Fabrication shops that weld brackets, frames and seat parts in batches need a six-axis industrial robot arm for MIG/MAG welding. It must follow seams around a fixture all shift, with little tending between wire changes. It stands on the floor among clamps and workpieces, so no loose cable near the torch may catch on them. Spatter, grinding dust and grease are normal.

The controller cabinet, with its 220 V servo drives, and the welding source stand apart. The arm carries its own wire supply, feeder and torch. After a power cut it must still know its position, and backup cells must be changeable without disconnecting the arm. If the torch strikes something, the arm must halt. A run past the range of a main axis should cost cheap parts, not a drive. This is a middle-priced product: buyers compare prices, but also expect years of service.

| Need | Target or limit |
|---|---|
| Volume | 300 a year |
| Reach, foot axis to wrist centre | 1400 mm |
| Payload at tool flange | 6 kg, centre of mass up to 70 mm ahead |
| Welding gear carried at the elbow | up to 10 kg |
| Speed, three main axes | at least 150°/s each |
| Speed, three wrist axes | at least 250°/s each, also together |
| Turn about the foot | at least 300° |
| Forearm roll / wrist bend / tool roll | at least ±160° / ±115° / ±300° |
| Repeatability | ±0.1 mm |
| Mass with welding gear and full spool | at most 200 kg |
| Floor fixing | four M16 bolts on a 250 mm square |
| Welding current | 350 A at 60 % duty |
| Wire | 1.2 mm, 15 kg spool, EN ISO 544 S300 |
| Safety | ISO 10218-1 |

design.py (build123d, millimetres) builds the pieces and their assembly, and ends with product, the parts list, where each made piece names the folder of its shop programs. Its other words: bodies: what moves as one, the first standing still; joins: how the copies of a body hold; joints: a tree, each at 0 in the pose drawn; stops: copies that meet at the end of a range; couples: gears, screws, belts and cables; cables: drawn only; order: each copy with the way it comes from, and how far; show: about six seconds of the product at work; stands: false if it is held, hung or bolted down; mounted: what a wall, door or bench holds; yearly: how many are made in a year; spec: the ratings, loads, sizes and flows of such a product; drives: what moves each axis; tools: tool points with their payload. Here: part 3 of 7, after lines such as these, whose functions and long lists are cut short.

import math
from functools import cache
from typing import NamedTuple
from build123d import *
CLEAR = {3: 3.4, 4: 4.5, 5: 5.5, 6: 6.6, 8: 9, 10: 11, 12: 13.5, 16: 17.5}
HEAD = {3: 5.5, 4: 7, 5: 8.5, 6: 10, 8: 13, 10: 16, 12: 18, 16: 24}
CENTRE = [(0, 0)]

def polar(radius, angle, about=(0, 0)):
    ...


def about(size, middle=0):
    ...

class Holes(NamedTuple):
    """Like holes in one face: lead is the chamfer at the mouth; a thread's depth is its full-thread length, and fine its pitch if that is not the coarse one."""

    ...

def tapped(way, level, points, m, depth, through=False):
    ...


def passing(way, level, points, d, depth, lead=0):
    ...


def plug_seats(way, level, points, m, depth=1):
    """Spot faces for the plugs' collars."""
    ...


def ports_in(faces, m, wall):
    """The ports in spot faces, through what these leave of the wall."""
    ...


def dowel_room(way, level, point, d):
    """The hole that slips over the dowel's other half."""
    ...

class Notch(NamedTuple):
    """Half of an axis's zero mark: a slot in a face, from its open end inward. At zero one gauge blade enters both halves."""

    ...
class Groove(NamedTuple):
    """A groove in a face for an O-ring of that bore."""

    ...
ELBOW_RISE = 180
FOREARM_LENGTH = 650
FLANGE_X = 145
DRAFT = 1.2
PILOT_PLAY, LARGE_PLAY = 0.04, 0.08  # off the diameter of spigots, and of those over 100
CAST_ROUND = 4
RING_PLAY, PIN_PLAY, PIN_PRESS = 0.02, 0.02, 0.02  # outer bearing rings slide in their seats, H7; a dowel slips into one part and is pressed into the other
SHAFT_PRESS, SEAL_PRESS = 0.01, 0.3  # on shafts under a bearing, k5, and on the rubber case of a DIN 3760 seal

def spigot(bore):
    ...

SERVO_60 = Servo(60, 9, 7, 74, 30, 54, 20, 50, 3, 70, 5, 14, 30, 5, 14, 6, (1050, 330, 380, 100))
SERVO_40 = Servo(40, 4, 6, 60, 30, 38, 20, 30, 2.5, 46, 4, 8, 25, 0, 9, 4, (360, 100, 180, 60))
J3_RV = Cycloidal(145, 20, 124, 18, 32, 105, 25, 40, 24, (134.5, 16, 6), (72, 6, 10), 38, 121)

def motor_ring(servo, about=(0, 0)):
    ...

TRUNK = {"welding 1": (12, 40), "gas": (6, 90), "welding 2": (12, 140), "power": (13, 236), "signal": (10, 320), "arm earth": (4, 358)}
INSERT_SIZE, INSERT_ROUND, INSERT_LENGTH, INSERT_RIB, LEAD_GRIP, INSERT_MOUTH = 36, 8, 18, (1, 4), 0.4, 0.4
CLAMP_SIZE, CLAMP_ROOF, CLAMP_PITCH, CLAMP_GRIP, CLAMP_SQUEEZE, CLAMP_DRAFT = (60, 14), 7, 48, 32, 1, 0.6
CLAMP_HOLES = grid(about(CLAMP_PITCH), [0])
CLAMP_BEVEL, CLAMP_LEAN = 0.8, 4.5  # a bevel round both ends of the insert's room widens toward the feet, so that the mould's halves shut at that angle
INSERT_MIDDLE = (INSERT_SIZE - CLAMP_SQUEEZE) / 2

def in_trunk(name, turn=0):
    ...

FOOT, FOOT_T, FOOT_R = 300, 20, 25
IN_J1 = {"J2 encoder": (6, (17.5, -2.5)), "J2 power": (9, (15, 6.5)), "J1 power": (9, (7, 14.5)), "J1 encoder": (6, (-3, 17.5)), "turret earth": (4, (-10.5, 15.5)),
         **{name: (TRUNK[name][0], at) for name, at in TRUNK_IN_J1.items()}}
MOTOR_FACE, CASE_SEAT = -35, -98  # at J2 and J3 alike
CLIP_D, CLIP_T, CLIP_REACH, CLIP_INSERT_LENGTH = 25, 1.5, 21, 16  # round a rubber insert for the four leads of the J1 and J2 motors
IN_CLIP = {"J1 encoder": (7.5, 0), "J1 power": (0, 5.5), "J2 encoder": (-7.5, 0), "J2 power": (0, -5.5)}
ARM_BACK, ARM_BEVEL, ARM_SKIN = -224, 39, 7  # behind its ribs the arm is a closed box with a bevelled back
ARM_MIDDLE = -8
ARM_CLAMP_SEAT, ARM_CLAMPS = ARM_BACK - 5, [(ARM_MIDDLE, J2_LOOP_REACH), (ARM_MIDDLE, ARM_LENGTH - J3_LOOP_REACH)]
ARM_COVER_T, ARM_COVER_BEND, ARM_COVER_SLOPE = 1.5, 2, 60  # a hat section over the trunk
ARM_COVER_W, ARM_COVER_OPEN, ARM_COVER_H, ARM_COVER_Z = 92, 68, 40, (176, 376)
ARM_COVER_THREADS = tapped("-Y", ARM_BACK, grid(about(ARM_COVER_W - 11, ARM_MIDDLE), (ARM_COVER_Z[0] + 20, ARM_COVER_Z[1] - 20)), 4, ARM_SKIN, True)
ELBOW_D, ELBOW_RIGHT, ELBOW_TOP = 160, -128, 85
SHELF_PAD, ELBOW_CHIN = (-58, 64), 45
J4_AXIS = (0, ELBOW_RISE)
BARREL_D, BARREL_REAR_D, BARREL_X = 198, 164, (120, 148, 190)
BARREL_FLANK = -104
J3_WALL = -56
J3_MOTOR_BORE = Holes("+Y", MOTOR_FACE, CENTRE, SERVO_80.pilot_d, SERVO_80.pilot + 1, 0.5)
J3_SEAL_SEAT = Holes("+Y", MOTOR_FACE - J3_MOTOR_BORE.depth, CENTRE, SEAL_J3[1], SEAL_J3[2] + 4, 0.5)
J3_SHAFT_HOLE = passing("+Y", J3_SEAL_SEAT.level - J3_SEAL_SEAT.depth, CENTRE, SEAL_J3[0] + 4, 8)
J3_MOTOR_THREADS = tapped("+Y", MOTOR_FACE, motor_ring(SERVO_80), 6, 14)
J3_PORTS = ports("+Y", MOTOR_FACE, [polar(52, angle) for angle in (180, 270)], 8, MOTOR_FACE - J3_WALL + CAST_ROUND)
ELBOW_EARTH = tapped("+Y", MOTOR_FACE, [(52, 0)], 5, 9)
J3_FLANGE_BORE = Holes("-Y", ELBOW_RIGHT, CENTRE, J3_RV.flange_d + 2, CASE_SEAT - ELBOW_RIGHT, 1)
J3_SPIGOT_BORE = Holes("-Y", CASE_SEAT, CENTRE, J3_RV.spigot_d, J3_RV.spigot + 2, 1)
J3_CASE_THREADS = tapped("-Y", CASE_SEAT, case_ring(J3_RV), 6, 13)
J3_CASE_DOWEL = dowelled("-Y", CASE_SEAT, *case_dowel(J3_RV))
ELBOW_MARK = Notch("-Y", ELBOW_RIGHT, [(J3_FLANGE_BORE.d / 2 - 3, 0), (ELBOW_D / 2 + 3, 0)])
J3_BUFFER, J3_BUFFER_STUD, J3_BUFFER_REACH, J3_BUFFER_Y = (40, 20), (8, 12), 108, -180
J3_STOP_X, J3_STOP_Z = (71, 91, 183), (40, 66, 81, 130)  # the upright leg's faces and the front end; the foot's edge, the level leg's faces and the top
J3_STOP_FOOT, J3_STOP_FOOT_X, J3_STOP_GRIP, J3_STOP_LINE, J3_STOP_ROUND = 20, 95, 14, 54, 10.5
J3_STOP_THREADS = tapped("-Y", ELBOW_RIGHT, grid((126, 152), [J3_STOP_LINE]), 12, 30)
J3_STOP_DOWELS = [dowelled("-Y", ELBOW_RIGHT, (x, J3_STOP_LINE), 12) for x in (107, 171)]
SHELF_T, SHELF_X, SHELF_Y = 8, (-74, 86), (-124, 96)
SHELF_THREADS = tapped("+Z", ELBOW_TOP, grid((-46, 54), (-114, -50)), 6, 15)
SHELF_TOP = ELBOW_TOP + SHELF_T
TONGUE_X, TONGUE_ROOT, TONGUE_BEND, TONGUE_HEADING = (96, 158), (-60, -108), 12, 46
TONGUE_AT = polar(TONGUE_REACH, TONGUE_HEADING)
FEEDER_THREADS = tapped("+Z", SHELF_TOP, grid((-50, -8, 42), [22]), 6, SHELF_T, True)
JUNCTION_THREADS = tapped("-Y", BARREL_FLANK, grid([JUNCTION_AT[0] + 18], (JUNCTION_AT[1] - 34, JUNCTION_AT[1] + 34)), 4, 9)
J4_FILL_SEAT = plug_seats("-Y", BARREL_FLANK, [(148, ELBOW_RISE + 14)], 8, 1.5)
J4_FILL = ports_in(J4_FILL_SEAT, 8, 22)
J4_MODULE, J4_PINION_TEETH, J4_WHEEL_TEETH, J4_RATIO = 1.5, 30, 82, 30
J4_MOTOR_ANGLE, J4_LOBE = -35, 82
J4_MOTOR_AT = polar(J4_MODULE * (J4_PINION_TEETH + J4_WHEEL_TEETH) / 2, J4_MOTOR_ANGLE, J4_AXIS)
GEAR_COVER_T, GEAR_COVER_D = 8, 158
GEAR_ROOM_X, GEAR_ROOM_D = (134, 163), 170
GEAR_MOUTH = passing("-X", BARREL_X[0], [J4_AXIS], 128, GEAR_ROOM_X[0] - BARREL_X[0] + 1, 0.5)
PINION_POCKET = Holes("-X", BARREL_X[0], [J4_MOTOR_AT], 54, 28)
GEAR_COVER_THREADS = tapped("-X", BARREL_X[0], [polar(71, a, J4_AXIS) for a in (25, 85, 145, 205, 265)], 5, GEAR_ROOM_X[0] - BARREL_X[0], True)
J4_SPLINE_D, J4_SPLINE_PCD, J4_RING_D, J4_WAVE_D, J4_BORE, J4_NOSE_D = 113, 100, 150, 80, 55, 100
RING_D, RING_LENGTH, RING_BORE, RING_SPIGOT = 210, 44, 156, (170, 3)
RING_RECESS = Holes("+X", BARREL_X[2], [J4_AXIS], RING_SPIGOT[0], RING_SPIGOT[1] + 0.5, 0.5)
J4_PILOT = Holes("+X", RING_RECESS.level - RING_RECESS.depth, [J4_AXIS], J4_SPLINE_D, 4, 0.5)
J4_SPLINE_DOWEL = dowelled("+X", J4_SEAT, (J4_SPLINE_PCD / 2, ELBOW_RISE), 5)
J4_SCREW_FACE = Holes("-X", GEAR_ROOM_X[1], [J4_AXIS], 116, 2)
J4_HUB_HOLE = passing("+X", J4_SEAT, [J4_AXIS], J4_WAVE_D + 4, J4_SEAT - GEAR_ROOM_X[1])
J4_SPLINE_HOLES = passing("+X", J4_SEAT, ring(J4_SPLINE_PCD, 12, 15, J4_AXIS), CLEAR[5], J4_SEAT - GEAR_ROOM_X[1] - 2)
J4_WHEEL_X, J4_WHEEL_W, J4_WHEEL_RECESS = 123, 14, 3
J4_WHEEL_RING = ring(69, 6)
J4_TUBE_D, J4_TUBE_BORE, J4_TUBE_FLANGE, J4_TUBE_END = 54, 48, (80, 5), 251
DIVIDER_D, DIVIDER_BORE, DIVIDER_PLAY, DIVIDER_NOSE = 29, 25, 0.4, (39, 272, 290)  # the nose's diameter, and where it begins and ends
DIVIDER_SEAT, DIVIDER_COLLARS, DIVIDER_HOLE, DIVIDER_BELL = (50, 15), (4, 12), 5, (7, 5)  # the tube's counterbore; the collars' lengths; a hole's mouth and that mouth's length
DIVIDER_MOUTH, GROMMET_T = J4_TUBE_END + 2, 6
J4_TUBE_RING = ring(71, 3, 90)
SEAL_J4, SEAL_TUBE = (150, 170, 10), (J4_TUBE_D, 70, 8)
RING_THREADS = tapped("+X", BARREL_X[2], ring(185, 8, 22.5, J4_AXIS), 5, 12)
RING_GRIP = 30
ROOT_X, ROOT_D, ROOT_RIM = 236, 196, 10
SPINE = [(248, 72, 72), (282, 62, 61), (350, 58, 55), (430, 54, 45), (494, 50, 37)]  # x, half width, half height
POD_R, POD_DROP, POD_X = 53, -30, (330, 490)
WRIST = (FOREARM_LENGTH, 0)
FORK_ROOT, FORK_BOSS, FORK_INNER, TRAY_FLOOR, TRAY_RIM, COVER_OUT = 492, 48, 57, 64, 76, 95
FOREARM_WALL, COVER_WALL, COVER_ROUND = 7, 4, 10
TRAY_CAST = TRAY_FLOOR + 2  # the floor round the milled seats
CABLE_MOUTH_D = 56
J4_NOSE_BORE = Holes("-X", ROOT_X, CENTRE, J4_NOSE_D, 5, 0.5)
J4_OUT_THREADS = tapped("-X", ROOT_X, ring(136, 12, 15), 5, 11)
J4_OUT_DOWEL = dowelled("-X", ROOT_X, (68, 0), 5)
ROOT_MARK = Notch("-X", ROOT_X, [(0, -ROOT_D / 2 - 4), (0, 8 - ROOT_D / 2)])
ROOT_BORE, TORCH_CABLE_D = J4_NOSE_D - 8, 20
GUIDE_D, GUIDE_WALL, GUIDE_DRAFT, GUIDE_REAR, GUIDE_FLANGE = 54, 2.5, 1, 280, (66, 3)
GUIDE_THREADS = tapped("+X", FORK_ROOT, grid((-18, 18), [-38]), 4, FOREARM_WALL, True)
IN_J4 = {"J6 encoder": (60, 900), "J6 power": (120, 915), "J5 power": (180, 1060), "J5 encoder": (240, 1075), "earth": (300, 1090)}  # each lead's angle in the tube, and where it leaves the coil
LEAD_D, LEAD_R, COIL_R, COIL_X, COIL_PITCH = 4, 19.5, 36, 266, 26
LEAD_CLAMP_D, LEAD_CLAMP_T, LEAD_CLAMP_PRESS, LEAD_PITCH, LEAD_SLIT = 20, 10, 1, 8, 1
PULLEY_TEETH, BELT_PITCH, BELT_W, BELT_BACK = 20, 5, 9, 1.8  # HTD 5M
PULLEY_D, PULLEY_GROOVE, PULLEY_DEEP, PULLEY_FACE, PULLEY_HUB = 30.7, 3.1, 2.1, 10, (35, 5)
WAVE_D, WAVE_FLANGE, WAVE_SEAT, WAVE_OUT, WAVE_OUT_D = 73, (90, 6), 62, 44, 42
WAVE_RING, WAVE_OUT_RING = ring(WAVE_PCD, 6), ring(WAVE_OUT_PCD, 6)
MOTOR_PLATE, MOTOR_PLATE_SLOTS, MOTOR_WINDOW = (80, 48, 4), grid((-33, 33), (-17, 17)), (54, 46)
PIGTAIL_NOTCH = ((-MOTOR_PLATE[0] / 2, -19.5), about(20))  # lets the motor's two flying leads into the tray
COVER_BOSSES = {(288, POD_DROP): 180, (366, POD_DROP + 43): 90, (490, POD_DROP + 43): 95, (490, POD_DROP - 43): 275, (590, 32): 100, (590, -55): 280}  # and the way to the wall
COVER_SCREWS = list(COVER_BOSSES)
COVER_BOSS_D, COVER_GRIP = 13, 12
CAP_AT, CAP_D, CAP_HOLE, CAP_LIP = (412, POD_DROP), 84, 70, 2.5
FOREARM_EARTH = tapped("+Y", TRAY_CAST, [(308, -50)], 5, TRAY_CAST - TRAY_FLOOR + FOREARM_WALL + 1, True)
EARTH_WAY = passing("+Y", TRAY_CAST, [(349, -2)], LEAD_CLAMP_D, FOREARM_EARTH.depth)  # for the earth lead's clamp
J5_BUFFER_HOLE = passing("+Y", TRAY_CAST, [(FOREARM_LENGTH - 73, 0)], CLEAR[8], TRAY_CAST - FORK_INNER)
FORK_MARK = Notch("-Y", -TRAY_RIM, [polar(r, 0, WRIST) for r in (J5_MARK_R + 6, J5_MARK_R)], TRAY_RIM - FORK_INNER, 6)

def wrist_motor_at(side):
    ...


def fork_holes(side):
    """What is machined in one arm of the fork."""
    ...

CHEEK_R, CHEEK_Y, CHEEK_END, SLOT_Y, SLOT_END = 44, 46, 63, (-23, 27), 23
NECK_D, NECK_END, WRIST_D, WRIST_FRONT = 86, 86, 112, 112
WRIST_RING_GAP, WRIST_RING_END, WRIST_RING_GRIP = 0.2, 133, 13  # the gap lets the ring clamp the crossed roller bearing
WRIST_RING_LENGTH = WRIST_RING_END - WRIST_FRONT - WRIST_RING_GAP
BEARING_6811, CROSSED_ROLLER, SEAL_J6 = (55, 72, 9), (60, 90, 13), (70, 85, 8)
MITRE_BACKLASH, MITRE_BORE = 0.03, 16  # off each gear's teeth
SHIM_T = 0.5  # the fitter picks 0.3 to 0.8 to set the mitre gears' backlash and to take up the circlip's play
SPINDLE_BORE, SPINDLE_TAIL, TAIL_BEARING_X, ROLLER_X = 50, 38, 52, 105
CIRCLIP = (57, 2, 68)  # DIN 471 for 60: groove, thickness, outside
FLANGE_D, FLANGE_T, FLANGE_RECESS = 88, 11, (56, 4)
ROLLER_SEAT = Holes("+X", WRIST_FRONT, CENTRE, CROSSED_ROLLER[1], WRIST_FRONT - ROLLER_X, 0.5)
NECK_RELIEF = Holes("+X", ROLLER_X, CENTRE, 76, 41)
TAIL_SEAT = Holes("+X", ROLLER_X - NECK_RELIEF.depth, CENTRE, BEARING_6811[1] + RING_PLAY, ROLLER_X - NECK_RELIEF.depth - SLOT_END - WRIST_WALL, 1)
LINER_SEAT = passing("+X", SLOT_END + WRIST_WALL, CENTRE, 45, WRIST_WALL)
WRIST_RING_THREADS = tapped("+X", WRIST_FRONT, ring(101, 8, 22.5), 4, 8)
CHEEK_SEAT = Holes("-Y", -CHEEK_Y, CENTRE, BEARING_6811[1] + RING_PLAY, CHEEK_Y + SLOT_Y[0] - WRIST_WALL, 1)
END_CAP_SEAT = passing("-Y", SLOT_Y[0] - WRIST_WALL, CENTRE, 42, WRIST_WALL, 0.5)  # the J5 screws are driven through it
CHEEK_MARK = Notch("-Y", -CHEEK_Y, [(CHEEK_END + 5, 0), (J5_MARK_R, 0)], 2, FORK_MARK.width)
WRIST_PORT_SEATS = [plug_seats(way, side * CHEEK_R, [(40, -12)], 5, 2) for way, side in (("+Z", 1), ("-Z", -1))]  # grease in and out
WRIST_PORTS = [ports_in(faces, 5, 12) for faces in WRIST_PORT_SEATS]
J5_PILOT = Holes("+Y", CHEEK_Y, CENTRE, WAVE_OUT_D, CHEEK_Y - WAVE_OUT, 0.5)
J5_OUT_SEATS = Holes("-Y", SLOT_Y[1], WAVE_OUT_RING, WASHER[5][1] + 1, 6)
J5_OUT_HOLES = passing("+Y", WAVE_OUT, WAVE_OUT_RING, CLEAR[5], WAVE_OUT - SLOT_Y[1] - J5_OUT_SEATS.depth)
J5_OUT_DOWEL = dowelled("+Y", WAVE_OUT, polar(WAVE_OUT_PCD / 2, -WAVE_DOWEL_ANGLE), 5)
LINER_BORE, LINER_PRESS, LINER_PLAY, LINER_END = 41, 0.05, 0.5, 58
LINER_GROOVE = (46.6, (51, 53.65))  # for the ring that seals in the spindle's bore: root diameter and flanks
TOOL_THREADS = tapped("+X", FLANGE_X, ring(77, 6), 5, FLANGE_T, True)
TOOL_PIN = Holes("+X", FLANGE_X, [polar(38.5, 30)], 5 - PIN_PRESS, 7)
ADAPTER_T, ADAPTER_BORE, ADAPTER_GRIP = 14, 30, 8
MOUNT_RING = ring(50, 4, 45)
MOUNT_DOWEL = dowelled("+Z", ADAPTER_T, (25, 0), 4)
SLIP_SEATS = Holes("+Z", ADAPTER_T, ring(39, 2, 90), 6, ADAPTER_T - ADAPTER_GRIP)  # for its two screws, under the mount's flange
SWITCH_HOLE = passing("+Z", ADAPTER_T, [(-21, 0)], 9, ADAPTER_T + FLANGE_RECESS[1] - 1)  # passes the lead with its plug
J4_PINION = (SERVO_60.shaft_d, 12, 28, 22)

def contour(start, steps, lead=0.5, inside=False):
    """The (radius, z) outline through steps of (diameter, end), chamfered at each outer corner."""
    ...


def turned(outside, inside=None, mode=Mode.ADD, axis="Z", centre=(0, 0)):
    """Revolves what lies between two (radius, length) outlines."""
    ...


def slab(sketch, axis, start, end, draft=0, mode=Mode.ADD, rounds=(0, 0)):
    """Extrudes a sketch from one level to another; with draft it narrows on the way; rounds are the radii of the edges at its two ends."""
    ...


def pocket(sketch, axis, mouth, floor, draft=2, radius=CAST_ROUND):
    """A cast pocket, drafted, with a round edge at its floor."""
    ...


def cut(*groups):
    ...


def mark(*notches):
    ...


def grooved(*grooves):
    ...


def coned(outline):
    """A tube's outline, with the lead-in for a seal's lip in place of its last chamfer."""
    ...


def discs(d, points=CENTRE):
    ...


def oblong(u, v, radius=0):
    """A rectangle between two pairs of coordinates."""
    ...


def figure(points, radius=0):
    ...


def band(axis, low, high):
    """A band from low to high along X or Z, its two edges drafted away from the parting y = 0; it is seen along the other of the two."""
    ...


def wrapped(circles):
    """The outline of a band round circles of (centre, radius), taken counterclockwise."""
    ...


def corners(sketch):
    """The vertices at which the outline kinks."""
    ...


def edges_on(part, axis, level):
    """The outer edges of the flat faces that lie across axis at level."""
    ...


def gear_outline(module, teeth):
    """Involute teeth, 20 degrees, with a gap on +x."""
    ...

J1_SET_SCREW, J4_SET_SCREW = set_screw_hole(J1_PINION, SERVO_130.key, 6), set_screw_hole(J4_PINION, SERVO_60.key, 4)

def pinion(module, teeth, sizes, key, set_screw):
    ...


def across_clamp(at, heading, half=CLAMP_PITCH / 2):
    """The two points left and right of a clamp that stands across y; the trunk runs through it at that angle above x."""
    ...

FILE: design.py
CLAMP_H = INSERT_SIZE - CLAMP_SQUEEZE + CLAMP_ROOF
CLAMP_ARCH, CLAMP_CHANNEL = 3, HEAD[5] + 0.7


def insert_ribs(play=0):
    """The ribs on an insert's sides, seen from above; they lie in the saddle's grooves."""
    rise, width = INSERT_RIB
    return oblong(about(INSERT_SIZE + 2 * rise + play), about(width + play))


def clamp_body():
    with BuildPart() as body:
        slab(oblong(*map(about, CLAMP_SIZE), 2), "Z", 0, CLAMP_H, CLAMP_DRAFT)
    return body.part


def clamp_window():
    """The outer edge of the bevel, seen along the trunk; it runs on below the feet."""
    top, half = CLAMP_H - CLAMP_ROOF + CLAMP_BEVEL, INSERT_SIZE / 2
    foot = half + (top + CLAMP_ROOF) * math.tan(math.radians(CLAMP_LEAN))
    with BuildSketch() as window:
        Polygon((foot, -CLAMP_ROOF), (half, top), (-half, top), (-foot, -CLAMP_ROOF), align=None)
        fillet(window.vertices().group_by(Axis.Y)[-1], INSERT_ROUND)
    return window.sketch


def clamp_opening():
    """The insert's room, with a lead-in at its mouth and a bevel at each end."""
    top, half, taper = CLAMP_H - CLAMP_ROOF, INSERT_SIZE / 2, INSERT_MIDDLE * math.tan(math.radians(CLAMP_DRAFT))
    with BuildPart() as opening:
        with BuildSketch(Plane.XZ) as section:
            Polygon(*[(side * x, z) for side in (1, -1) for x, z in [(half + 1, 0), (half + taper, 1), (half - taper, top)][::side]], align=None)
            fillet(section.vertices().group_by(Axis.Y)[-1], INSERT_ROUND)
        extrude(amount=CLAMP_SIZE[1] / 2, both=True)
        for end in about(CLAMP_SIZE[1]):
            slab(clamp_window(), "Y", end, end / 2, 45)
        slab(insert_ribs(0.8), "Z", 0, top - INSERT_ROUND, CLAMP_DRAFT)
    return opening.part


@cache
def make_harness_clamp():
    """A saddle: the trunk runs through it along y, under an arch between two ribs."""
    with BuildPart() as clamp:
        add(clamp_body())
        add(clamp_opening(), mode=Mode.SUBTRACT)
        with BuildPart(mode=Mode.SUBTRACT):
            with BuildSketch(mode=Mode.PRIVATE) as channel:
                SlotCenterToCenter(CLAMP_PITCH, CLAMP_CHANNEL)
            slab(channel.sketch, "Z", CLAMP_H, CLAMP_GRIP, CLAMP_DRAFT)
            arch = oblong(about(INSERT_SIZE + 2 * CLAMP_ARCH - 1), (0, CLAMP_H - CLAMP_ROOF + CLAMP_ARCH), INSERT_ROUND + CLAMP_ARCH + 0.5)
            slab(arch, "Y", *about(CLAMP_SIZE[1]), mode=Mode.SUBTRACT)
        for at in CLAMP_HOLES:
            turned([(CLEAR[5] / 2 - 0.1, 0), (CLEAR[5] / 2 + 0.2, CLAMP_GRIP)], mode=Mode.SUBTRACT, centre=at)
    return clamp.part


def cable_way(d, at, length):
    """A cable's hole through an insert; its mouths open to clear the cable."""
    turned(contour(-length / 2, [(d - LEAD_GRIP, length / 2)], INSERT_MOUTH, inside=True), mode=Mode.SUBTRACT, centre=at)


@cache
def make_harness_insert():
    """Each cable is pressed in from the side, through a knife cut that is left off"""
    with BuildPart() as insert:
        for way in (1, -1):
            slab(oblong(about(INSERT_SIZE), about(INSERT_SIZE), INSERT_ROUND), "Z", 0, way * INSERT_LENGTH / 2, 1)
        slab(insert_ribs(), "Y", *about(INSERT_SIZE - 2 * INSERT_ROUND - 2))
        for name, (d, angle) in TRUNK.items():
            cable_way(d, in_trunk(name), INSERT_LENGTH)
    return insert.part


def make_clip_insert():
    """Each lead is pressed in from the side, through a knife cut that is left off"""
    with BuildPart() as insert:
        for way in (1, -1):
            slab(discs(CLIP_D + CLAMP_SQUEEZE), "Z", 0, way * CLIP_INSERT_LENGTH / 2, 1)
        for name, at in IN_CLIP.items():
            cable_way(IN_J1[name][0], at, CLIP_INSERT_LENGTH)
    return insert.part


ARM_COVER_HOLES = passing("+Y", ARM_BACK, ARM_COVER_THREADS.points, CLEAR[4], ARM_COVER_T)
ARM_COVER_CROWN = ARM_COVER_OPEN - 2 * ARM_COVER_H / math.tan(math.radians(ARM_COVER_SLOPE))


def make_arm_cover():
    half = [(ARM_COVER_W, 0), (ARM_COVER_OPEN, 0), (ARM_COVER_CROWN, ARM_COVER_H)]
    middle_line = [(ARM_MIDDLE + side * width / 2, ARM_BACK - ARM_COVER_T / 2 - rise) for side in (-1, 1) for width, rise in half[::-side]]
    with BuildPart() as cover:
        with BuildSketch(mode=Mode.PRIVATE) as section:
            with BuildLine():
                FilletPolyline(*middle_line, radius=ARM_COVER_BEND + ARM_COVER_T / 2)
            trace(line_width=ARM_COVER_T)
        slab(section.sketch, "Z", *ARM_COVER_Z)
        cut(ARM_COVER_HOLES)
    return cover.part


# ======== Elbow
def elbow_profile():
    with BuildSketch() as profile:
        Circle(ELBOW_D / 2)
        add(figure([polar(ELBOW_D / 2, -55), (BARREL_X[2] - 3, ELBOW_CHIN), (BARREL_X[2] - 3, ELBOW_TOP - 3), (0, ELBOW_TOP - 3), (0, 0)]))
        add(figure([(SHELF_PAD[0] - 8, 36), (0, 0), (SHELF_PAD[1], 40), (SHELF_PAD[1], ELBOW_TOP + 4), (SHELF_PAD[0], ELBOW_TOP + 4)]))
        fillet([v for v in corners(profile) if v.X > BARREL_X[0] and v.Y < ELBOW_CHIN + 10], 20)
    return profile.sketch


def lobe_profile():
    """The bulge round the J4 pinion."""
    (left, right), (low, high) = (about(J4_LOBE, middle) for middle in J4_MOTOR_AT)
    with BuildSketch() as lobe:
        Polygon((0, low - 2), (right, low), (right, high), (GEAR_COVER_D / 2 - 4, ELBOW_RISE + 32), (-40, ELBOW_RISE), align=None)
        fillet(lobe.vertices().group_by(Axis.X)[-1], 20)
    return lobe.sketch


@cache
def elbow_blank():
    rear, full, front = BARREL_X
    with BuildPart() as elbow:
        turned([(BARREL_REAR_D / 2, rear), (BARREL_D / 2 - 9, rear + 8), (BARREL_D / 2 - 2, full), (BARREL_D / 2, front)], axis="X", centre=J4_AXIS)
        fillet(elbow.edges().filter_by(GeomType.CIRCLE).filter_by_position(Axis.X, rear + 1, front - 1), 12)
        with BuildPart():
            slab(lobe_profile(), "X", rear, front)
            slab(band("X", 0, rear + 42), "Z", 0, FOOT, mode=Mode.INTERSECT)
        slab(elbow_profile(), "Y", MOTOR_FACE, ELBOW_RIGHT, DRAFT, rounds=(CAST_ROUND, 0))
        slab(oblong((rear + 6, front - 1), (ELBOW_TOP - 12, ELBOW_RISE + 26), 8), "Y", 0, BARREL_FLANK, DRAFT, rounds=(0, 2))
        with BuildPart():
            slab(figure([(MOTOR_FACE - 5, ELBOW_CHIN + 6), (0, ELBOW_CHIN + 4), (58, ELBOW_TOP + 4), (0, ELBOW_RISE), (MOTOR_FACE - 5, ELBOW_TOP + 20)]), "X", rear, front)
            slab(band("X", rear + 4, front - 8), "Z", 0, FOOT, mode=Mode.INTERSECT)
        pocket(figure([(90, -17), (160, J3_STOP_LINE - 16), (90, J3_STOP_LINE - 16)], 7), "Y", ELBOW_RIGHT - 1, MOTOR_FACE - 10, radius=3)
        pocket(discs(J3_RV.spigot_d - 5), "Y", ELBOW_RIGHT - 1, J3_WALL, DRAFT)
        pocket(discs(J3_FLANGE_BORE.d - 6), "Y", ELBOW_RIGHT - 1, CASE_SEAT - 3, DRAFT, 2.5)
    return elbow.part


@cache
def elbow_room():
    with BuildPart() as room:
        turned(contour(BARREL_X[0] - 8, [(GEAR_MOUTH.d - 6, GEAR_ROOM_X[0]), (GEAR_ROOM_D, GEAR_ROOM_X[1]), (J4_HUB_HOLE.d - 6, BARREL_X[2] + 8)], 3)[1:-1], axis="X", centre=J4_AXIS)
    return room.part


def make_elbow():
    with BuildPart() as elbow:
        add(elbow_blank())
        add(elbow_room(), mode=Mode.SUBTRACT)
        slab(oblong((SHELF_PAD[0] - 9, SHELF_PAD[1] + 2), (ELBOW_RIGHT - 1, MOTOR_FACE + 1)), "Z", ELBOW_TOP, ELBOW_TOP + 6, mode=Mode.SUBTRACT)
        cut(J3_MOTOR_BORE, J3_SEAL_SEAT, J3_SHAFT_HOLE, J3_MOTOR_THREADS, J3_PORTS, ELBOW_EARTH)
        cut(J3_FLANGE_BORE, J3_SPIGOT_BORE, J3_CASE_THREADS, J3_CASE_DOWEL, J3_STOP_THREADS, *J3_STOP_DOWELS, JUNCTION_THREADS, SHELF_THREADS)
        cut(GEAR_MOUTH, PINION_POCKET, J4_SCREW_FACE, GEAR_COVER_THREADS, GEAR_COVER_PINS, J4_FILL_SEAT, J4_FILL)
        cut(RING_RECESS, J4_PILOT, J4_HUB_HOLE, J4_SPLINE_HOLES, J4_SPLINE_DOWEL, RING_THREADS)
        mark(ELBOW_MARK)
    return elbow.part


J3_STOP_END = J3_BUFFER_Y - J3_BUFFER[0] / 2 - 2
J3_STOP_SEATS = Holes("-Y", ELBOW_RIGHT - J3_STOP_FOOT, J3_STOP_THREADS.points, HEAD[12] + 2, J3_STOP_FOOT - J3_STOP_GRIP)
J3_STOP_HOLES = passing("-Y", ELBOW_RIGHT - J3_STOP_GRIP, J3_STOP_THREADS.points, CLEAR[12], J3_STOP_GRIP)
J3_STOP_ROOMS = [dowel_room("+Y", ELBOW_RIGHT, pin.points[0], round(pin.d)) for pin in J3_STOP_DOWELS]
J3_BUFFER_THREADS = [tapped("-X", J3_STOP_X[0], [(J3_BUFFER_Y, J3_BUFFER_REACH)], J3_BUFFER_STUD[0], J3_STOP_X[1] - J3_STOP_X[0], True),
                     tapped("-Z", J3_STOP_Z[1], [(J3_BUFFER_REACH, J3_BUFFER_Y)], J3_BUFFER_STUD[0], J3_STOP_Z[2] - J3_STOP_Z[1], True)]


def j3_stop_outline():
    """Both legs, which lie round the shelf's tongue, and the foot, which lies under the arm's waist."""
    (rear, inner, front), (edge, face, back, top) = J3_STOP_X, J3_STOP_Z
    hollows = [(inner, back), (J3_STOP_FOOT_X, face)]
    with BuildSketch() as outline:
        Polygon((rear, face), hollows[1], (J3_STOP_FOOT_X, edge), (front, edge), (front, back), hollows[0], (inner, top), (rear, top), align=None)
        fillet([v for v in outline.vertices() if (v.X, v.Y) in hollows or v.Y == edge], J3_STOP_ROUND)
        fillet(corners(outline), 2)
    return outline.sketch


def make_j3_stop():
    with BuildPart() as block:
        slab(j3_stop_outline(), "Y", ELBOW_RIGHT, J3_STOP_END)
        slab(oblong((0, J3_STOP_X[-1]), (0, J3_STOP_Z[1])), "Y", J3_STOP_SEATS.level, J3_STOP_END, mode=Mode.SUBTRACT)
        cut(J3_STOP_SEATS, J3_STOP_HOLES, *J3_STOP_ROOMS, *J3_BUFFER_THREADS)
    return block.part


GEAR_COVER_X = BARREL_X[0] - GEAR_COVER_T
J4_MOTOR_BORE = passing("-X", GEAR_COVER_X, [J4_MOTOR_AT], SERVO_60.pilot_d, GEAR_COVER_T, 0.5)
J4_MOTOR_THREADS = tapped("-X", GEAR_COVER_X, motor_ring(SERVO_60, J4_MOTOR_AT), 5, GEAR_COVER_T, True)

J4_TUBE_HOLE = passing("-X", GEAR_COVER_X, [J4_AXIS], J4_TUBE_D + PILOT_PLAY, GEAR_COVER_T, 0.5)
J4_TUBE_THREADS = tapped("-X", GEAR_COVER_X, [(u, ELBOW_RISE + v) for u, v in J4_TUBE_RING], 4, GEAR_COVER_T, True)
J4_MOTOR_GROOVE, J4_TUBE_GROOVE = Groove("-X", GEAR_COVER_X, J4_MOTOR_AT, 54), Groove("-X", GEAR_COVER_X, J4_AXIS, 59)
GEAR_COVER_HOLES = passing("-X", GEAR_COVER_X, GEAR_COVER_THREADS.points, CLEAR[5], GEAR_COVER_T)
GEAR_COVER_PINS = Holes("-X", BARREL_X[0], [polar(71, a, J4_AXIS) for a in (55, 235)], 5 - PIN_PRESS, 8)
GEAR_COVER_PIN_HOLES = passing("-X", GEAR_COVER_X, GEAR_COVER_PINS.points, 5 + PIN_PLAY, GEAR_COVER_T)


def gear_cover_outline():
    reach = J4_LOBE / 2 - 20
    return wrapped([(J4_AXIS, GEAR_COVER_D / 2), *[((J4_MOTOR_AT[0] + a * reach, J4_MOTOR_AT[1] + b * reach), 18) for a, b in ((-1, -1), (1, -1), (1, 1))]])


def make_gear_cover():
    with BuildPart() as cover:
        slab(gear_cover_outline(), "X", GEAR_COVER_X, BARREL_X[0])
        cut(J4_MOTOR_BORE, J4_MOTOR_THREADS, J4_TUBE_HOLE, J4_TUBE_THREADS, GEAR_COVER_HOLES, GEAR_COVER_PIN_HOLES)
        grooved(J4_MOTOR_GROOVE, J4_TUBE_GROOVE)
    return cover.part


def make_j4_pinion():
    return pinion(J4_MODULE, J4_PINION_TEETH, J4_PINION, SERVO_60.key, J4_SET_SCREW)


J4_WHEEL_OUTSIDE = contour(0, [(J4_MODULE * (J4_WHEEL_TEETH + 2), J4_WHEEL_W)], 0)
J4_WHEEL_INSIDE = contour(0, [(J4_BORE, J4_WHEEL_W - J4_WHEEL_RECESS), (J4_WAVE_D + PILOT_PLAY, J4_WHEEL_W)], inside=True)
J4_WHEEL_SEATS = Holes("-Z", 0, J4_WHEEL_RING, 8, 4)
J4_WHEEL_HOLES = passing("-Z", J4_WHEEL_SEATS.depth, J4_WHEEL_RING, CLEAR[4], J4_WHEEL_W - J4_WHEEL_RECESS - J4_WHEEL_SEATS.depth)


def make_j4_wheel():
    with BuildPart() as wheel:
        slab(gear_outline(J4_MODULE, J4_WHEEL_TEETH), "Z", 0, J4_WHEEL_W)
        turned(J4_WHEEL_INSIDE, mode=Mode.SUBTRACT)
        cut(J4_WHEEL_SEATS, J4_WHEEL_HOLES)
    return wheel.part


J4_TUBE_OUTSIDE = coned(contour(-J4_TUBE_FLANGE[1], [(J4_TUBE_FLANGE[0], 0), (J4_TUBE_D, J4_TUBE_END - GEAR_COVER_X)]))
J4_TUBE_INSIDE = contour(-J4_TUBE_FLANGE[1], [(DIVIDER_SEAT[0], DIVIDER_SEAT[1] - J4_TUBE_FLANGE[1]), (J4_TUBE_BORE, J4_TUBE_END - GEAR_COVER_X)], 0.3, inside=True)
J4_TUBE_HOLES = passing("-Z", -J4_TUBE_FLANGE[1], J4_TUBE_RING, CLEAR[4], J4_TUBE_FLANGE[1])


def make_j4_tube():
    with BuildPart() as tube:
        turned(J4_TUBE_OUTSIDE, J4_TUBE_INSIDE)
        cut(J4_TUBE_HOLES)
    return tube.part


DIVIDER_REAR = GEAR_COVER_X - J4_TUBE_FLANGE[1]
DIVIDER_STOP = DIVIDER_REAR + DIVIDER_SEAT[1]
GROMMET_X = DIVIDER_STOP - DIVIDER_COLLARS[0] - GROMMET_T
LEAD_WAYS = [polar(LEAD_R, angle) for angle, last in IN_J4.values()]


def make_j4_divider():
    """Its nose reaches into the cable guide's mouth, so that no lead can get in beside the torch cable."""
    (nose, begin, end), (rear, front), (bell, length) = DIVIDER_NOSE, DIVIDER_COLLARS, DIVIDER_BELL
    steps = [(DIVIDER_D, DIVIDER_STOP - rear), (DIVIDER_SEAT[0] - DIVIDER_PLAY, DIVIDER_STOP), (DIVIDER_D, DIVIDER_MOUTH - front), (J4_TUBE_BORE - DIVIDER_PLAY, DIVIDER_MOUTH), (DIVIDER_D, begin)]
    r, hole = DIVIDER_BORE / 2, DIVIDER_HOLE / 2
    with BuildPart() as divider:
        turned([*contour(DIVIDER_REAR, steps, 0.3)[:-2], (DIVIDER_D / 2, begin), (nose / 2, end)], [(r + 0.7, DIVIDER_REAR), (r, DIVIDER_REAR + 2), (r, begin), (nose / 2 - (DIVIDER_D / 2 - r), end)], axis="X")
        fillet(edges_on(divider.part, "X", end) + divider.faces().sort_by(Axis.X)[-1].inner_wires().edges(), 0.6)
        with BuildPart(mode=Mode.PRIVATE) as lead_way:
            with BuildSketch(Plane.XY):
                with BuildLine():
                    Polyline((DIVIDER_MOUTH, bell / 2), (DIVIDER_MOUTH, 0), (GROMMET_X, 0), (GROMMET_X, hole), (DIVIDER_MOUTH - length, hole))
                    TangentArc((DIVIDER_MOUTH - length, hole), (DIVIDER_MOUTH, bell / 2), tangent=(1, 0))
                make_face()
            revolve(axis=Axis.X)
        with Locations(*[(0, *at) for at in LEAD_WAYS]):
            add(lead_way.part, mode=Mode.SUBTRACT)
    return divider.part


def make_j4_grommet():
    """Pressed in between the divider and the J4 tube; each lead is pushed through a slit into its hole."""
    with BuildPart() as grommet:
        with BuildSketch():
            Circle((DIVIDER_SEAT[0] + LEAD_CLAMP_PRESS) / 2)
            Circle((DIVIDER_D - LEAD_CLAMP_PRESS) / 2, mode=Mode.SUBTRACT)
            with Locations(*[Rot(0, 0, angle) * Pos(LEAD_R, 0) for angle, last in IN_J4.values()]):
                Circle((LEAD_D - LEAD_GRIP) / 2, mode=Mode.SUBTRACT)
                Rectangle(LEAD_R, LEAD_SLIT, align=(Align.MIN, Align.CENTER), mode=Mode.SUBTRACT)
        extrude(amount=GROMMET_T)
    return grommet.part


RING_OUTSIDE = contour(-RING_SPIGOT[1], [(spigot(RING_SPIGOT[0]), 0), (RING_D, RING_LENGTH)], 1)
RING_INSIDE = contour(-RING_SPIGOT[1], [(RING_BORE, RING_LENGTH - SEAL_J4[2]), (SEAL_J4[1], RING_LENGTH)], 1, inside=True)
RING_SEATS = Holes("+Z", RING_LENGTH, [(y, z - ELBOW_RISE) for y, z in RING_THREADS.points], 10, RING_LENGTH - RING_GRIP)
RING_HOLES = passing("+Z", RING_GRIP, RING_SEATS.points, CLEAR[5], RING_GRIP)
J4_DRAIN_SEAT = plug_seats("-Y", -RING_D / 2, [(0, 10)], 8, 4.5)  # underneath, on the reducer's output side
J4_DRAIN = ports_in(J4_DRAIN_SEAT, 8, (RING_D - RING_BORE) / 2 + 0.5)
RING_MARK = Notch("+Z", RING_LENGTH, [(0, -RING_D / 2 - 4), (0, 2 - ROOT_D / 2)])


def make_j4_ring():
    with BuildPart() as housing:
        turned(RING_OUTSIDE, RING_INSIDE)
        cut(RING_SEATS, RING_HOLES, J4_DRAIN_SEAT, J4_DRAIN)
        mark(RING_MARK)
    return housing.part


SHELF_HOLES = passing("+Z", SHELF_TOP, SHELF_THREADS.points, CLEAR[6], SHELF_T)

TONGUE_THREADS = tapped("-Y", ARM_CLAMP_SEAT, across_clamp(TONGUE_AT, TONGUE_HEADING), 5, SHELF_T, True)
TONGUE_FOOT, TONGUE_KNEE = SHELF_TOP + TONGUE_BEND, ARM_CLAMP_SEAT + SHELF_T + TONGUE_BEND  # where its bend ends, in z and in y


def shelf_plan():
    """The shelf and its tongue, as far as the bend."""
    (rear, front), (right, left) = SHELF_X, SHELF_Y
    with BuildSketch() as plan:
        Polygon((rear, left), (rear, right), (TONGUE_X[0], right), (TONGUE_X[0], TONGUE_KNEE), (TONGUE_X[1], TONGUE_KNEE), (TONGUE_X[1], TONGUE_ROOT[1]), (BARREL_X[0] - 4, TONGUE_ROOT[1]), (front, TONGUE_ROOT[0]), (front, left), align=None)
        fillet([v for v in plan.vertices() if v.Y > TONGUE_KNEE + 1 and v.X != TONGUE_X[0]], 12)
    return plan.sketch


def tongue_upright():
    left, right = across_clamp(polar(CLAMP_SIZE[1] / 2 + 2, TONGUE_HEADING, TONGUE_AT), TONGUE_HEADING, CLAMP_SIZE[0] / 2 + 2)
    with BuildSketch() as upright:
        Polygon((TONGUE_X[0], TONGUE_FOOT), (TONGUE_X[1], TONGUE_FOOT), (TONGUE_X[1], right[1]), left, (TONGUE_X[0], left[1]), align=None)
        fillet([v for v in upright.vertices() if v.Y > TONGUE_FOOT + 1], 5)
    return upright.sketch


def make_feeder_shelf():
    with BuildPart() as shelf:
        slab(shelf_plan(), "Z", ELBOW_TOP, SHELF_TOP)
        with BuildSketch(mode=Mode.PRIVATE) as bend:
            add(discs(2 * (TONGUE_BEND + SHELF_T), [(TONGUE_KNEE, TONGUE_FOOT)]))
            add(discs(2 * TONGUE_BEND, [(TONGUE_KNEE, TONGUE_FOOT)]), mode=Mode.SUBTRACT)
            add(oblong((ARM_CLAMP_SEAT - 1, TONGUE_KNEE), (ELBOW_TOP - 1, TONGUE_FOOT)), mode=Mode.INTERSECT)
        slab(bend.sketch, "X", *TONGUE_X)
        slab(tongue_upright(), "Y", ARM_CLAMP_SEAT, ARM_CLAMP_SEAT + SHELF_T)
        cut(SHELF_HOLES, FEEDER_THREADS, TONGUE_THREADS)
    return shelf.part


# ======== Forearm
@cache
def pod_outline(inset=0):
    """The side view of a fork arm and its cover: level past the motors, then rising to the wrist."""
    with BuildSketch() as outline:
        with BuildLine():
            path = FilletPolyline((POD_X[0], POD_DROP), (POD_X[1], POD_DROP), WRIST, radius=300)
            offset(path, POD_R - inset)
        make_face()
    return outline.sketch


def tray_outline(wall):
    with BuildSketch() as tray:
        add(pod_outline(wall))
        add(discs(COVER_BOSS_D + 1, COVER_SCREWS), mode=Mode.SUBTRACT)
        fillet(corners(tray), 2.5)
    return tray.sketch


def spine(inset=0):
    """The tube that leads the cables from the root to the fork."""
    with BuildPart() as tube:
        for x, half_width, half_height in SPINE:
            with BuildSketch(Plane.YZ.offset(x)):
                Ellipse(half_width - inset, half_height - inset - 0.1)
        loft()
    return tube.part


def fork_gap():
    with BuildPart() as gap:
        slab(oblong((FORK_ROOT, FOREARM_LENGTH + 100), about(2 * FORK_INNER), 20), "Z", -110, 80)
        for side in (1, -1):
            slab(discs(2 * POD_R - 6, [WRIST]), "Y", side * FORK_INNER, side * FORK_BOSS, 10, Mode.SUBTRACT)
    return gap.part


@cache
def forearm_blank():
    with BuildPart() as forearm:
        for side in (1, -1):
            slab(pod_outline(-TRAY_RIM * math.tan(math.radians(DRAFT))), "Y", 0, side * TRAY_RIM, DRAFT)
            slab(tray_outline(FOREARM_WALL), "Y", side * TRAY_RIM, side * TRAY_CAST, 2, Mode.SUBTRACT)
        add(spine())
        turned([(ROOT_D / 2 - 1, ROOT_X), (ROOT_D / 2, ROOT_X + 1), (ROOT_D / 2, ROOT_X + ROOT_RIM - 3), (ROOT_D / 2 - 3, ROOT_X + ROOT_RIM), (SPINE[1][1] - 4, ROOT_X + ROOT_RIM + 14)], axis="X")
    return forearm.part


@cache
def forearm_room():
    with BuildPart() as room:
        add(spine(FOREARM_WALL + 1))
        slab(oblong((SPINE[0][0] + 16, FORK_ROOT - FOREARM_WALL), about(FOOT)), "Z", -FOOT, FOOT, mode=Mode.INTERSECT)
        with BuildSketch(mode=Mode.PRIVATE) as bay:
            add(pod_outline(FOREARM_WALL - 1))
            add(oblong((0, FORK_ROOT - FOREARM_WALL), about(FOOT)), mode=Mode.INTERSECT)
        slab(bay.sketch, "Y", *about(2 * (TRAY_FLOOR - FOREARM_WALL - 1)), rounds=(2.5, 2.5))
        slab(discs(ROOT_BORE), "X", ROOT_X - 8, SPINE[1][0])
        slab(discs(CABLE_MOUTH_D), "X", FORK_ROOT - 20, FORK_ROOT + 4)
        add(fork_gap())
    return room.part


def motor_pad(side, sizes, radius):
    x, z = wrist_motor_at(side)
    return oblong(about(sizes[0], x), about(sizes[1], z), radius)


def make_forearm():
    with BuildPart() as forearm:
        add(forearm_blank())
        add(forearm_room(), mode=Mode.SUBTRACT)
        cut(J4_NOSE_BORE, J4_OUT_THREADS, J4_OUT_DOWEL, FOREARM_EARTH, EARTH_WAY, GUIDE_THREADS, J5_BUFFER_HOLE)
        mark(ROOT_MARK, FORK_MARK)
        for side in (1, -1):
            slab(motor_pad(side, (MOTOR_PLATE[0] + 8, MOTOR_PLATE[1] + 2), 5.5), "Y", side * TRAY_FLOOR, side * TRAY_RIM, mode=Mode.SUBTRACT)
            slab(motor_pad(side, MOTOR_WINDOW, 5.5), "Y", side * TRAY_FLOOR, side * (FORK_BOSS + 5), mode=Mode.SUBTRACT)
            cut(*fork_holes(side).values())
    return forearm.part


def make_lead_clamp():
    """Grips a wrist motor's two leads, or the earth lead, in the tray's floor; each is pushed through a slit into its hole."""
    with BuildPart() as clamp:
        with BuildSketch():
            Circle((LEAD_CLAMP_D + LEAD_CLAMP_PRESS) / 2)
            with PolarLocations(LEAD_PITCH / 2, 2, 90):
                Circle((LEAD_D - LEAD_GRIP) / 2, mode=Mode.SUBTRACT)
                Rectangle(LEAD_CLAMP_D, LEAD_SLIT, align=(Align.MIN, Align.CENTER), mode=Mode.SUBTRACT)
        extrude(amount=LEAD_CLAMP_T)
    return clamp.part


GUIDE_TAPER = (FORK_ROOT - GUIDE_REAR) * math.tan(math.radians(GUIDE_DRAFT))


def guide_bore():
    """It widens toward the fork and ends in a bell."""
    radius = GUIDE_D / 2 - GUIDE_WALL
    with BuildPart() as bore:
        turned([(radius - GUIDE_TAPER, GUIDE_REAR), (radius, FORK_ROOT), (radius + GUIDE_WALL, FORK_ROOT + GUIDE_FLANGE[1])], axis="X")
    return bore.part


def make_cable_guide():
    d, thickness = GUIDE_FLANGE
    with BuildPart() as guide:
        slab(wrapped([(CENTRE[0], d / 2), *[(at, 6) for at in GUIDE_THREADS.points]]), "X", FORK_ROOT, FORK_ROOT + thickness)
        turned([(GUIDE_D / 2 - GUIDE_TAPER - 0.7, GUIDE_REAR), (GUIDE_D / 2 - GUIDE_TAPER, GUIDE_REAR + 0.7), (GUIDE_D / 2, FORK_ROOT)], axis="X")
        add(guide_bore(), mode=Mode.SUBTRACT)
        cut(passing("-X", FORK_ROOT, GUIDE_THREADS.points, CLEAR[4], thickness))
    return guide.part


COVER_DEPTH = COVER_OUT - TRAY_RIM
COVER_SEATS = Holes("+Y", COVER_OUT, COVER_SCREWS, 8, COVER_DEPTH - COVER_GRIP)
COVER_HOLES = passing("+Y", TRAY_RIM + COVER_GRIP, COVER_SCREWS, CLEAR[4], COVER_GRIP)
CAP_SEAT = passing("+Y", COVER_OUT, [CAP_AT], CAP_HOLE, COVER_WALL)
CAP_RELIEF = Holes("-Y", COVER_OUT - COVER_WALL, [CAP_AT], CAP_HOLE + 8, COVER_WALL - CAP_LIP)


@cache
def cover_body():
    with BuildPart() as body:
        slab(pod_outline(), "Y", TRAY_RIM, COVER_OUT, 3)
        fillet(edges_on(body, "Y", COVER_OUT), COVER_ROUND)
    return body.part


@cache
def cover_blank():
    with BuildPart() as cover:
        add(cover_body())
        with BuildPart(mode=Mode.SUBTRACT) as hollow:
            slab(pod_outline(COVER_WALL), "Y", TRAY_RIM, COVER_OUT - COVER_WALL, 3)
            fillet(edges_on(hollow, "Y", COVER_OUT - COVER_WALL), COVER_ROUND - COVER_WALL)
            with BuildSketch(mode=Mode.PRIVATE) as bosses:
                for at, outward in COVER_BOSSES.items():
                    SlotCenterPoint(polar(5, outward, at), at, COVER_BOSS_D)
            slab(bosses.sketch, "Y", COVER_OUT - COVER_WALL, TRAY_RIM - 0.1, 2, Mode.SUBTRACT)
    return cover.part


@cache
def make_left_cover():
    with BuildPart() as cover:
        add(cover_blank())
        cut(COVER_SEATS, COVER_HOLES, CAP_SEAT, CAP_RELIEF)
    return cover.part


def make_right_cover():
    with BuildPart() as cover:
        mirror(make_left_cover(), about=Plane.XZ)
    return cover.part


MOTOR_PLATE_THREADS = tapped("-Z", 0, motor_ring(SERVO_40), SERVO_40.screw, MOTOR_PLATE[2], True)


def make_motor_plate():
    with BuildPart() as plate:
        with BuildSketch():
            RectangleRounded(*MOTOR_PLATE[:2], 6)
            Circle(SERVO_40.pilot_d / 2 + 0.15, mode=Mode.SUBTRACT)
            with Locations(*MOTOR_PLATE_SLOTS):
                SlotCenterToCenter(3, CLEAR[4], mode=Mode.SUBTRACT)
            add(oblong(*PIGTAIL_NOTCH), mode=Mode.SUBTRACT)
        extrude(amount=MOTOR_PLATE[2])
        cut(MOTOR_PLATE_THREADS)
    return plate.part


PULLEY_OUTSIDE = contour(-PULLEY_HUB[1], [(PULLEY_HUB[0], 0), (PULLEY_D, PULLEY_FACE)], 0.3)
PULLEY_INSIDE = contour(-PULLEY_HUB[1], [(SERVO_40.shaft_d + 0.02, PULLEY_FACE)], 0.3, inside=True)
PULLEY_THREAD = tapped("+X", PULLEY_HUB[0] / 2, [(0, -PULLEY_HUB[1] / 2)], 3, PULLEY_HUB[0] / 2 - 3, True)


def make_pulley():
    with BuildPart() as pulley:
        turned(PULLEY_OUTSIDE, PULLEY_INSIDE)
        with BuildSketch():
            with PolarLocations(PULLEY_D / 2 - PULLEY_DEEP + PULLEY_GROOVE / 2 + 1, PULLEY_TEETH):
                SlotCenterToCenter(2, PULLEY_GROOVE)
        extrude(amount=PULLEY_FACE, mode=Mode.SUBTRACT)
        cut(PULLEY_THREAD)
    return pulley.part


# ======== Wrist
def cheek_profile():
    with BuildSketch() as profile:
        Circle(CHEEK_R)
        add(oblong((0, CHEEK_END), about(2 * CHEEK_R)))
        fillet(corners(profile), 10)
    return profile.sketch


@cache
def wrist_blank():
    with BuildPart() as wrist:
        for side in (1, -1):
            slab(cheek_profile(), "Y", 0, side * CHEEK_Y, DRAFT)
        turned([(NECK_D / 2, CHEEK_END - 20), (NECK_D / 2, NECK_END), (WRIST_D / 2, NECK_END + 13), (WRIST_D / 2, WRIST_FRONT)], axis="X")
    return wrist.part


def make_wrist_housing():
    with BuildPart() as wrist:
        add(wrist_blank())
        slab(oblong((-CHEEK_R - 1, SLOT_END), SLOT_Y), "Z", *about(WRIST_D), mode=Mode.SUBTRACT)
        cut(ROLLER_SEAT, NECK_RELIEF, TAIL_SEAT, LINER_SEAT, WRIST_RING_THREADS, *WRIST_PORT_SEATS, *WRIST_PORTS)
        cut(CHEEK_SEAT, END_CAP_SEAT, J5_PILOT, J5_OUT_SEATS, J5_OUT_HOLES, J5_OUT_DOWEL)
        mark(CHEEK_MARK)
    return wrist.part


LINER_OUTSIDE = contour(SLOT_END, [(LINER_SEAT.d + LINER_PRESS, LINER_SEAT.level), (SPINDLE_BORE - LINER_PLAY, LINER_END)], 0.3)
LINER_INSIDE = contour(SLOT_END, [(LINER_BORE, LINER_END)], 1, inside=True)


def make_wrist_liner():
    """The sleeve that parts the torch cable's way from the gears."""
    root, flanks = LINER_GROOVE
    with BuildPart() as liner:
        turned(LINER_OUTSIDE, LINER_INSIDE, axis="X")
        turned([(SPINDLE_BORE, x) for x in flanks], [(root / 2, x) for x in flanks], Mode.SUBTRACT, "X")
    return liner.part


WRIST_RING_OUTSIDE = contour(0, [(WRIST_D, WRIST_RING_LENGTH)])
WRIST_RING_INSIDE = contour(0, [(CROSSED_ROLLER[1], ROLLER_X + CROSSED_ROLLER[2] - WRIST_FRONT - WRIST_RING_GAP), (80, WRIST_RING_LENGTH - SEAL_J6[2]), (SEAL_J6[1], WRIST_RING_LENGTH)], inside=True)
WRIST_RING_SEATS = Holes("+Z", WRIST_RING_LENGTH, WRIST_RING_THREADS.points, 8, WRIST_RING_LENGTH - WRIST_RING_GRIP)
WRIST_RING_HOLES = passing("+Z", WRIST_RING_GRIP, WRIST_RING_THREADS.points, CLEAR[4], WRIST_RING_GRIP)
WRIST_RING_MARK = Notch("+Z", WRIST_RING_LENGTH, [(0, -WRIST_D / 2 - 4), (0, -FLANGE_D / 2 - 2)])


def make_wrist_ring():
    with BuildPart() as retainer:
        turned(WRIST_RING_OUTSIDE, WRIST_RING_INSIDE)
        cut(WRIST_RING_SEATS, WRIST_RING_HOLES)
        mark(WRIST_RING_MARK)
    return retainer.part


def make_mitre_shim():
    with BuildPart() as shim:
        with BuildSketch():
            Circle(WAVE_OUT_D / 2 - 0.2)
            Circle(MITRE_BORE / 2, mode=Mode.SUBTRACT)
            add(discs(CLEAR[5], WAVE_OUT_RING), mode=Mode.SUBTRACT)
        extrude(amount=SHIM_T)
    return shim.part


CIRCLIP_X = ROLLER_X - SHIM_T - CIRCLIP[1]
SPINDLE_GROOVE = (CIRCLIP_X, CIRCLIP_X + 2.15)
SPINDLE_STEPS = [(BEARING_6811[0] + SHAFT_PRESS, TAIL_BEARING_X + BEARING_6811[2]), (CROSSED_ROLLER[0] - 0.2, CIRCLIP_X + 1), (CROSSED_ROLLER[0] + SHAFT_PRESS, ROLLER_X + CROSSED_ROLLER[2]),
                 (SEAL_J6[0], FLANGE_X - FLANGE_T), (FLANGE_D, FLANGE_X)]
SPINDLE_OUTSIDE = contour(SPINDLE_TAIL, SPINDLE_STEPS)
SPINDLE_INSIDE = contour(SPINDLE_TAIL, [(SPINDLE_BORE, FLANGE_X - FLANGE_RECESS[1]), (FLANGE_RECESS[0], FLANGE_X)], inside=True)
MITRE_PIN, MITRE_PIN_X = (4, 6), 45
FLANGE_MARK = Notch("+X", FLANGE_X, [(0, -FLANGE_D / 2 - 4), (0, 1 - FLANGE_D / 2)], FLANGE_T)
SPINDLE_PIN_HOLES = [passing(way, side * (BEARING_6811[0] / 2 + 0.5), [(MITRE_PIN_X, 0)], MITRE_PIN[0] + 0.01, 4) for way, side in (("+Z", 1), ("-Z", -1))]


def make_flange_spindle():
    with BuildPart() as spindle:
        turned(SPINDLE_OUTSIDE, SPINDLE_INSIDE, axis="X")
        turned([(FLANGE_D / 2, x) for x in SPINDLE_GROOVE], [(CIRCLIP[0] / 2, x) for x in SPINDLE_GROOVE], Mode.SUBTRACT, "X")
        cut(TOOL_THREADS, TOOL_PIN, *SPINDLE_PIN_HOLES)
        mark(FLANGE_MARK)
    return spindle.part


ADAPTER_OUTSIDE = contour(1 - FLANGE_RECESS[1], [(spigot(FLANGE_RECESS[0]), 0), (FLANGE_D, ADAPTER_T)])
ADAPTER_INSIDE = contour(1 - FLANGE_RECESS[1], [(ADAPTER_BORE, ADAPTER_T)], inside=True)
ADAPTER_SEATS = Holes("+Z", ADAPTER_T, TOOL_THREADS.points, 9, ADAPTER_T - ADAPTER_GRIP)
ADAPTER_HOLES = passing("+Z", ADAPTER_GRIP, TOOL_THREADS.points, CLEAR[5], ADAPTER_GRIP)
ADAPTER_PIN_HOLE = passing("+Z", ADAPTER_T, TOOL_PIN.points, 5 + PIN_PLAY, ADAPTER_T)
MOUNT_THREADS = tapped("+Z", ADAPTER_T, MOUNT_RING, 4, 9)
SLIP_FRONT = ADAPTER_OUTSIDE[0][1]
SLIP_HOLES = passing("+Z", ADAPTER_GRIP, SLIP_SEATS.points, CLEAR[3], ADAPTER_GRIP - SLIP_FRONT)


def make_torch_insulator():
    with BuildPart() as insulator:
        turned(ADAPTER_OUTSIDE, ADAPTER_INSIDE)
        cut(ADAPTER_SEATS, ADAPTER_HOLES, ADAPTER_PIN_HOLE, MOUNT_THREADS, MOUNT_DOWEL, SWITCH_HOLE, SLIP_SEATS, SLIP_HOLES)
    return insulator.part


# ======== Bought parts
def socket(across, top, depth):
    with BuildSketch() as key:
        RegularPolygon(across / 2, 6, major_radius=False)
    slab(key.sketch, "Z", top, top - depth, mode=Mode.SUBTRACT)


@cache
def cap_screw(m, length):
    """ISO 4762."""
    head, tip = HEAD[m] / 2, min(0.12 * m, 0.6)
    with BuildPart() as screw:
        turned([(m / 2 - tip, -length), (m / 2, tip - length), (m / 2, 0), (head, 0), (head, 0.9 * m), (head - 0.09 * m, m)])
        socket({3: 2.5, 4: 3, 5: 4, 6: 5, 8: 6, 10: 8, 12: 10, 16: 14}[m], m, 0.55 * m)
    return screw.part
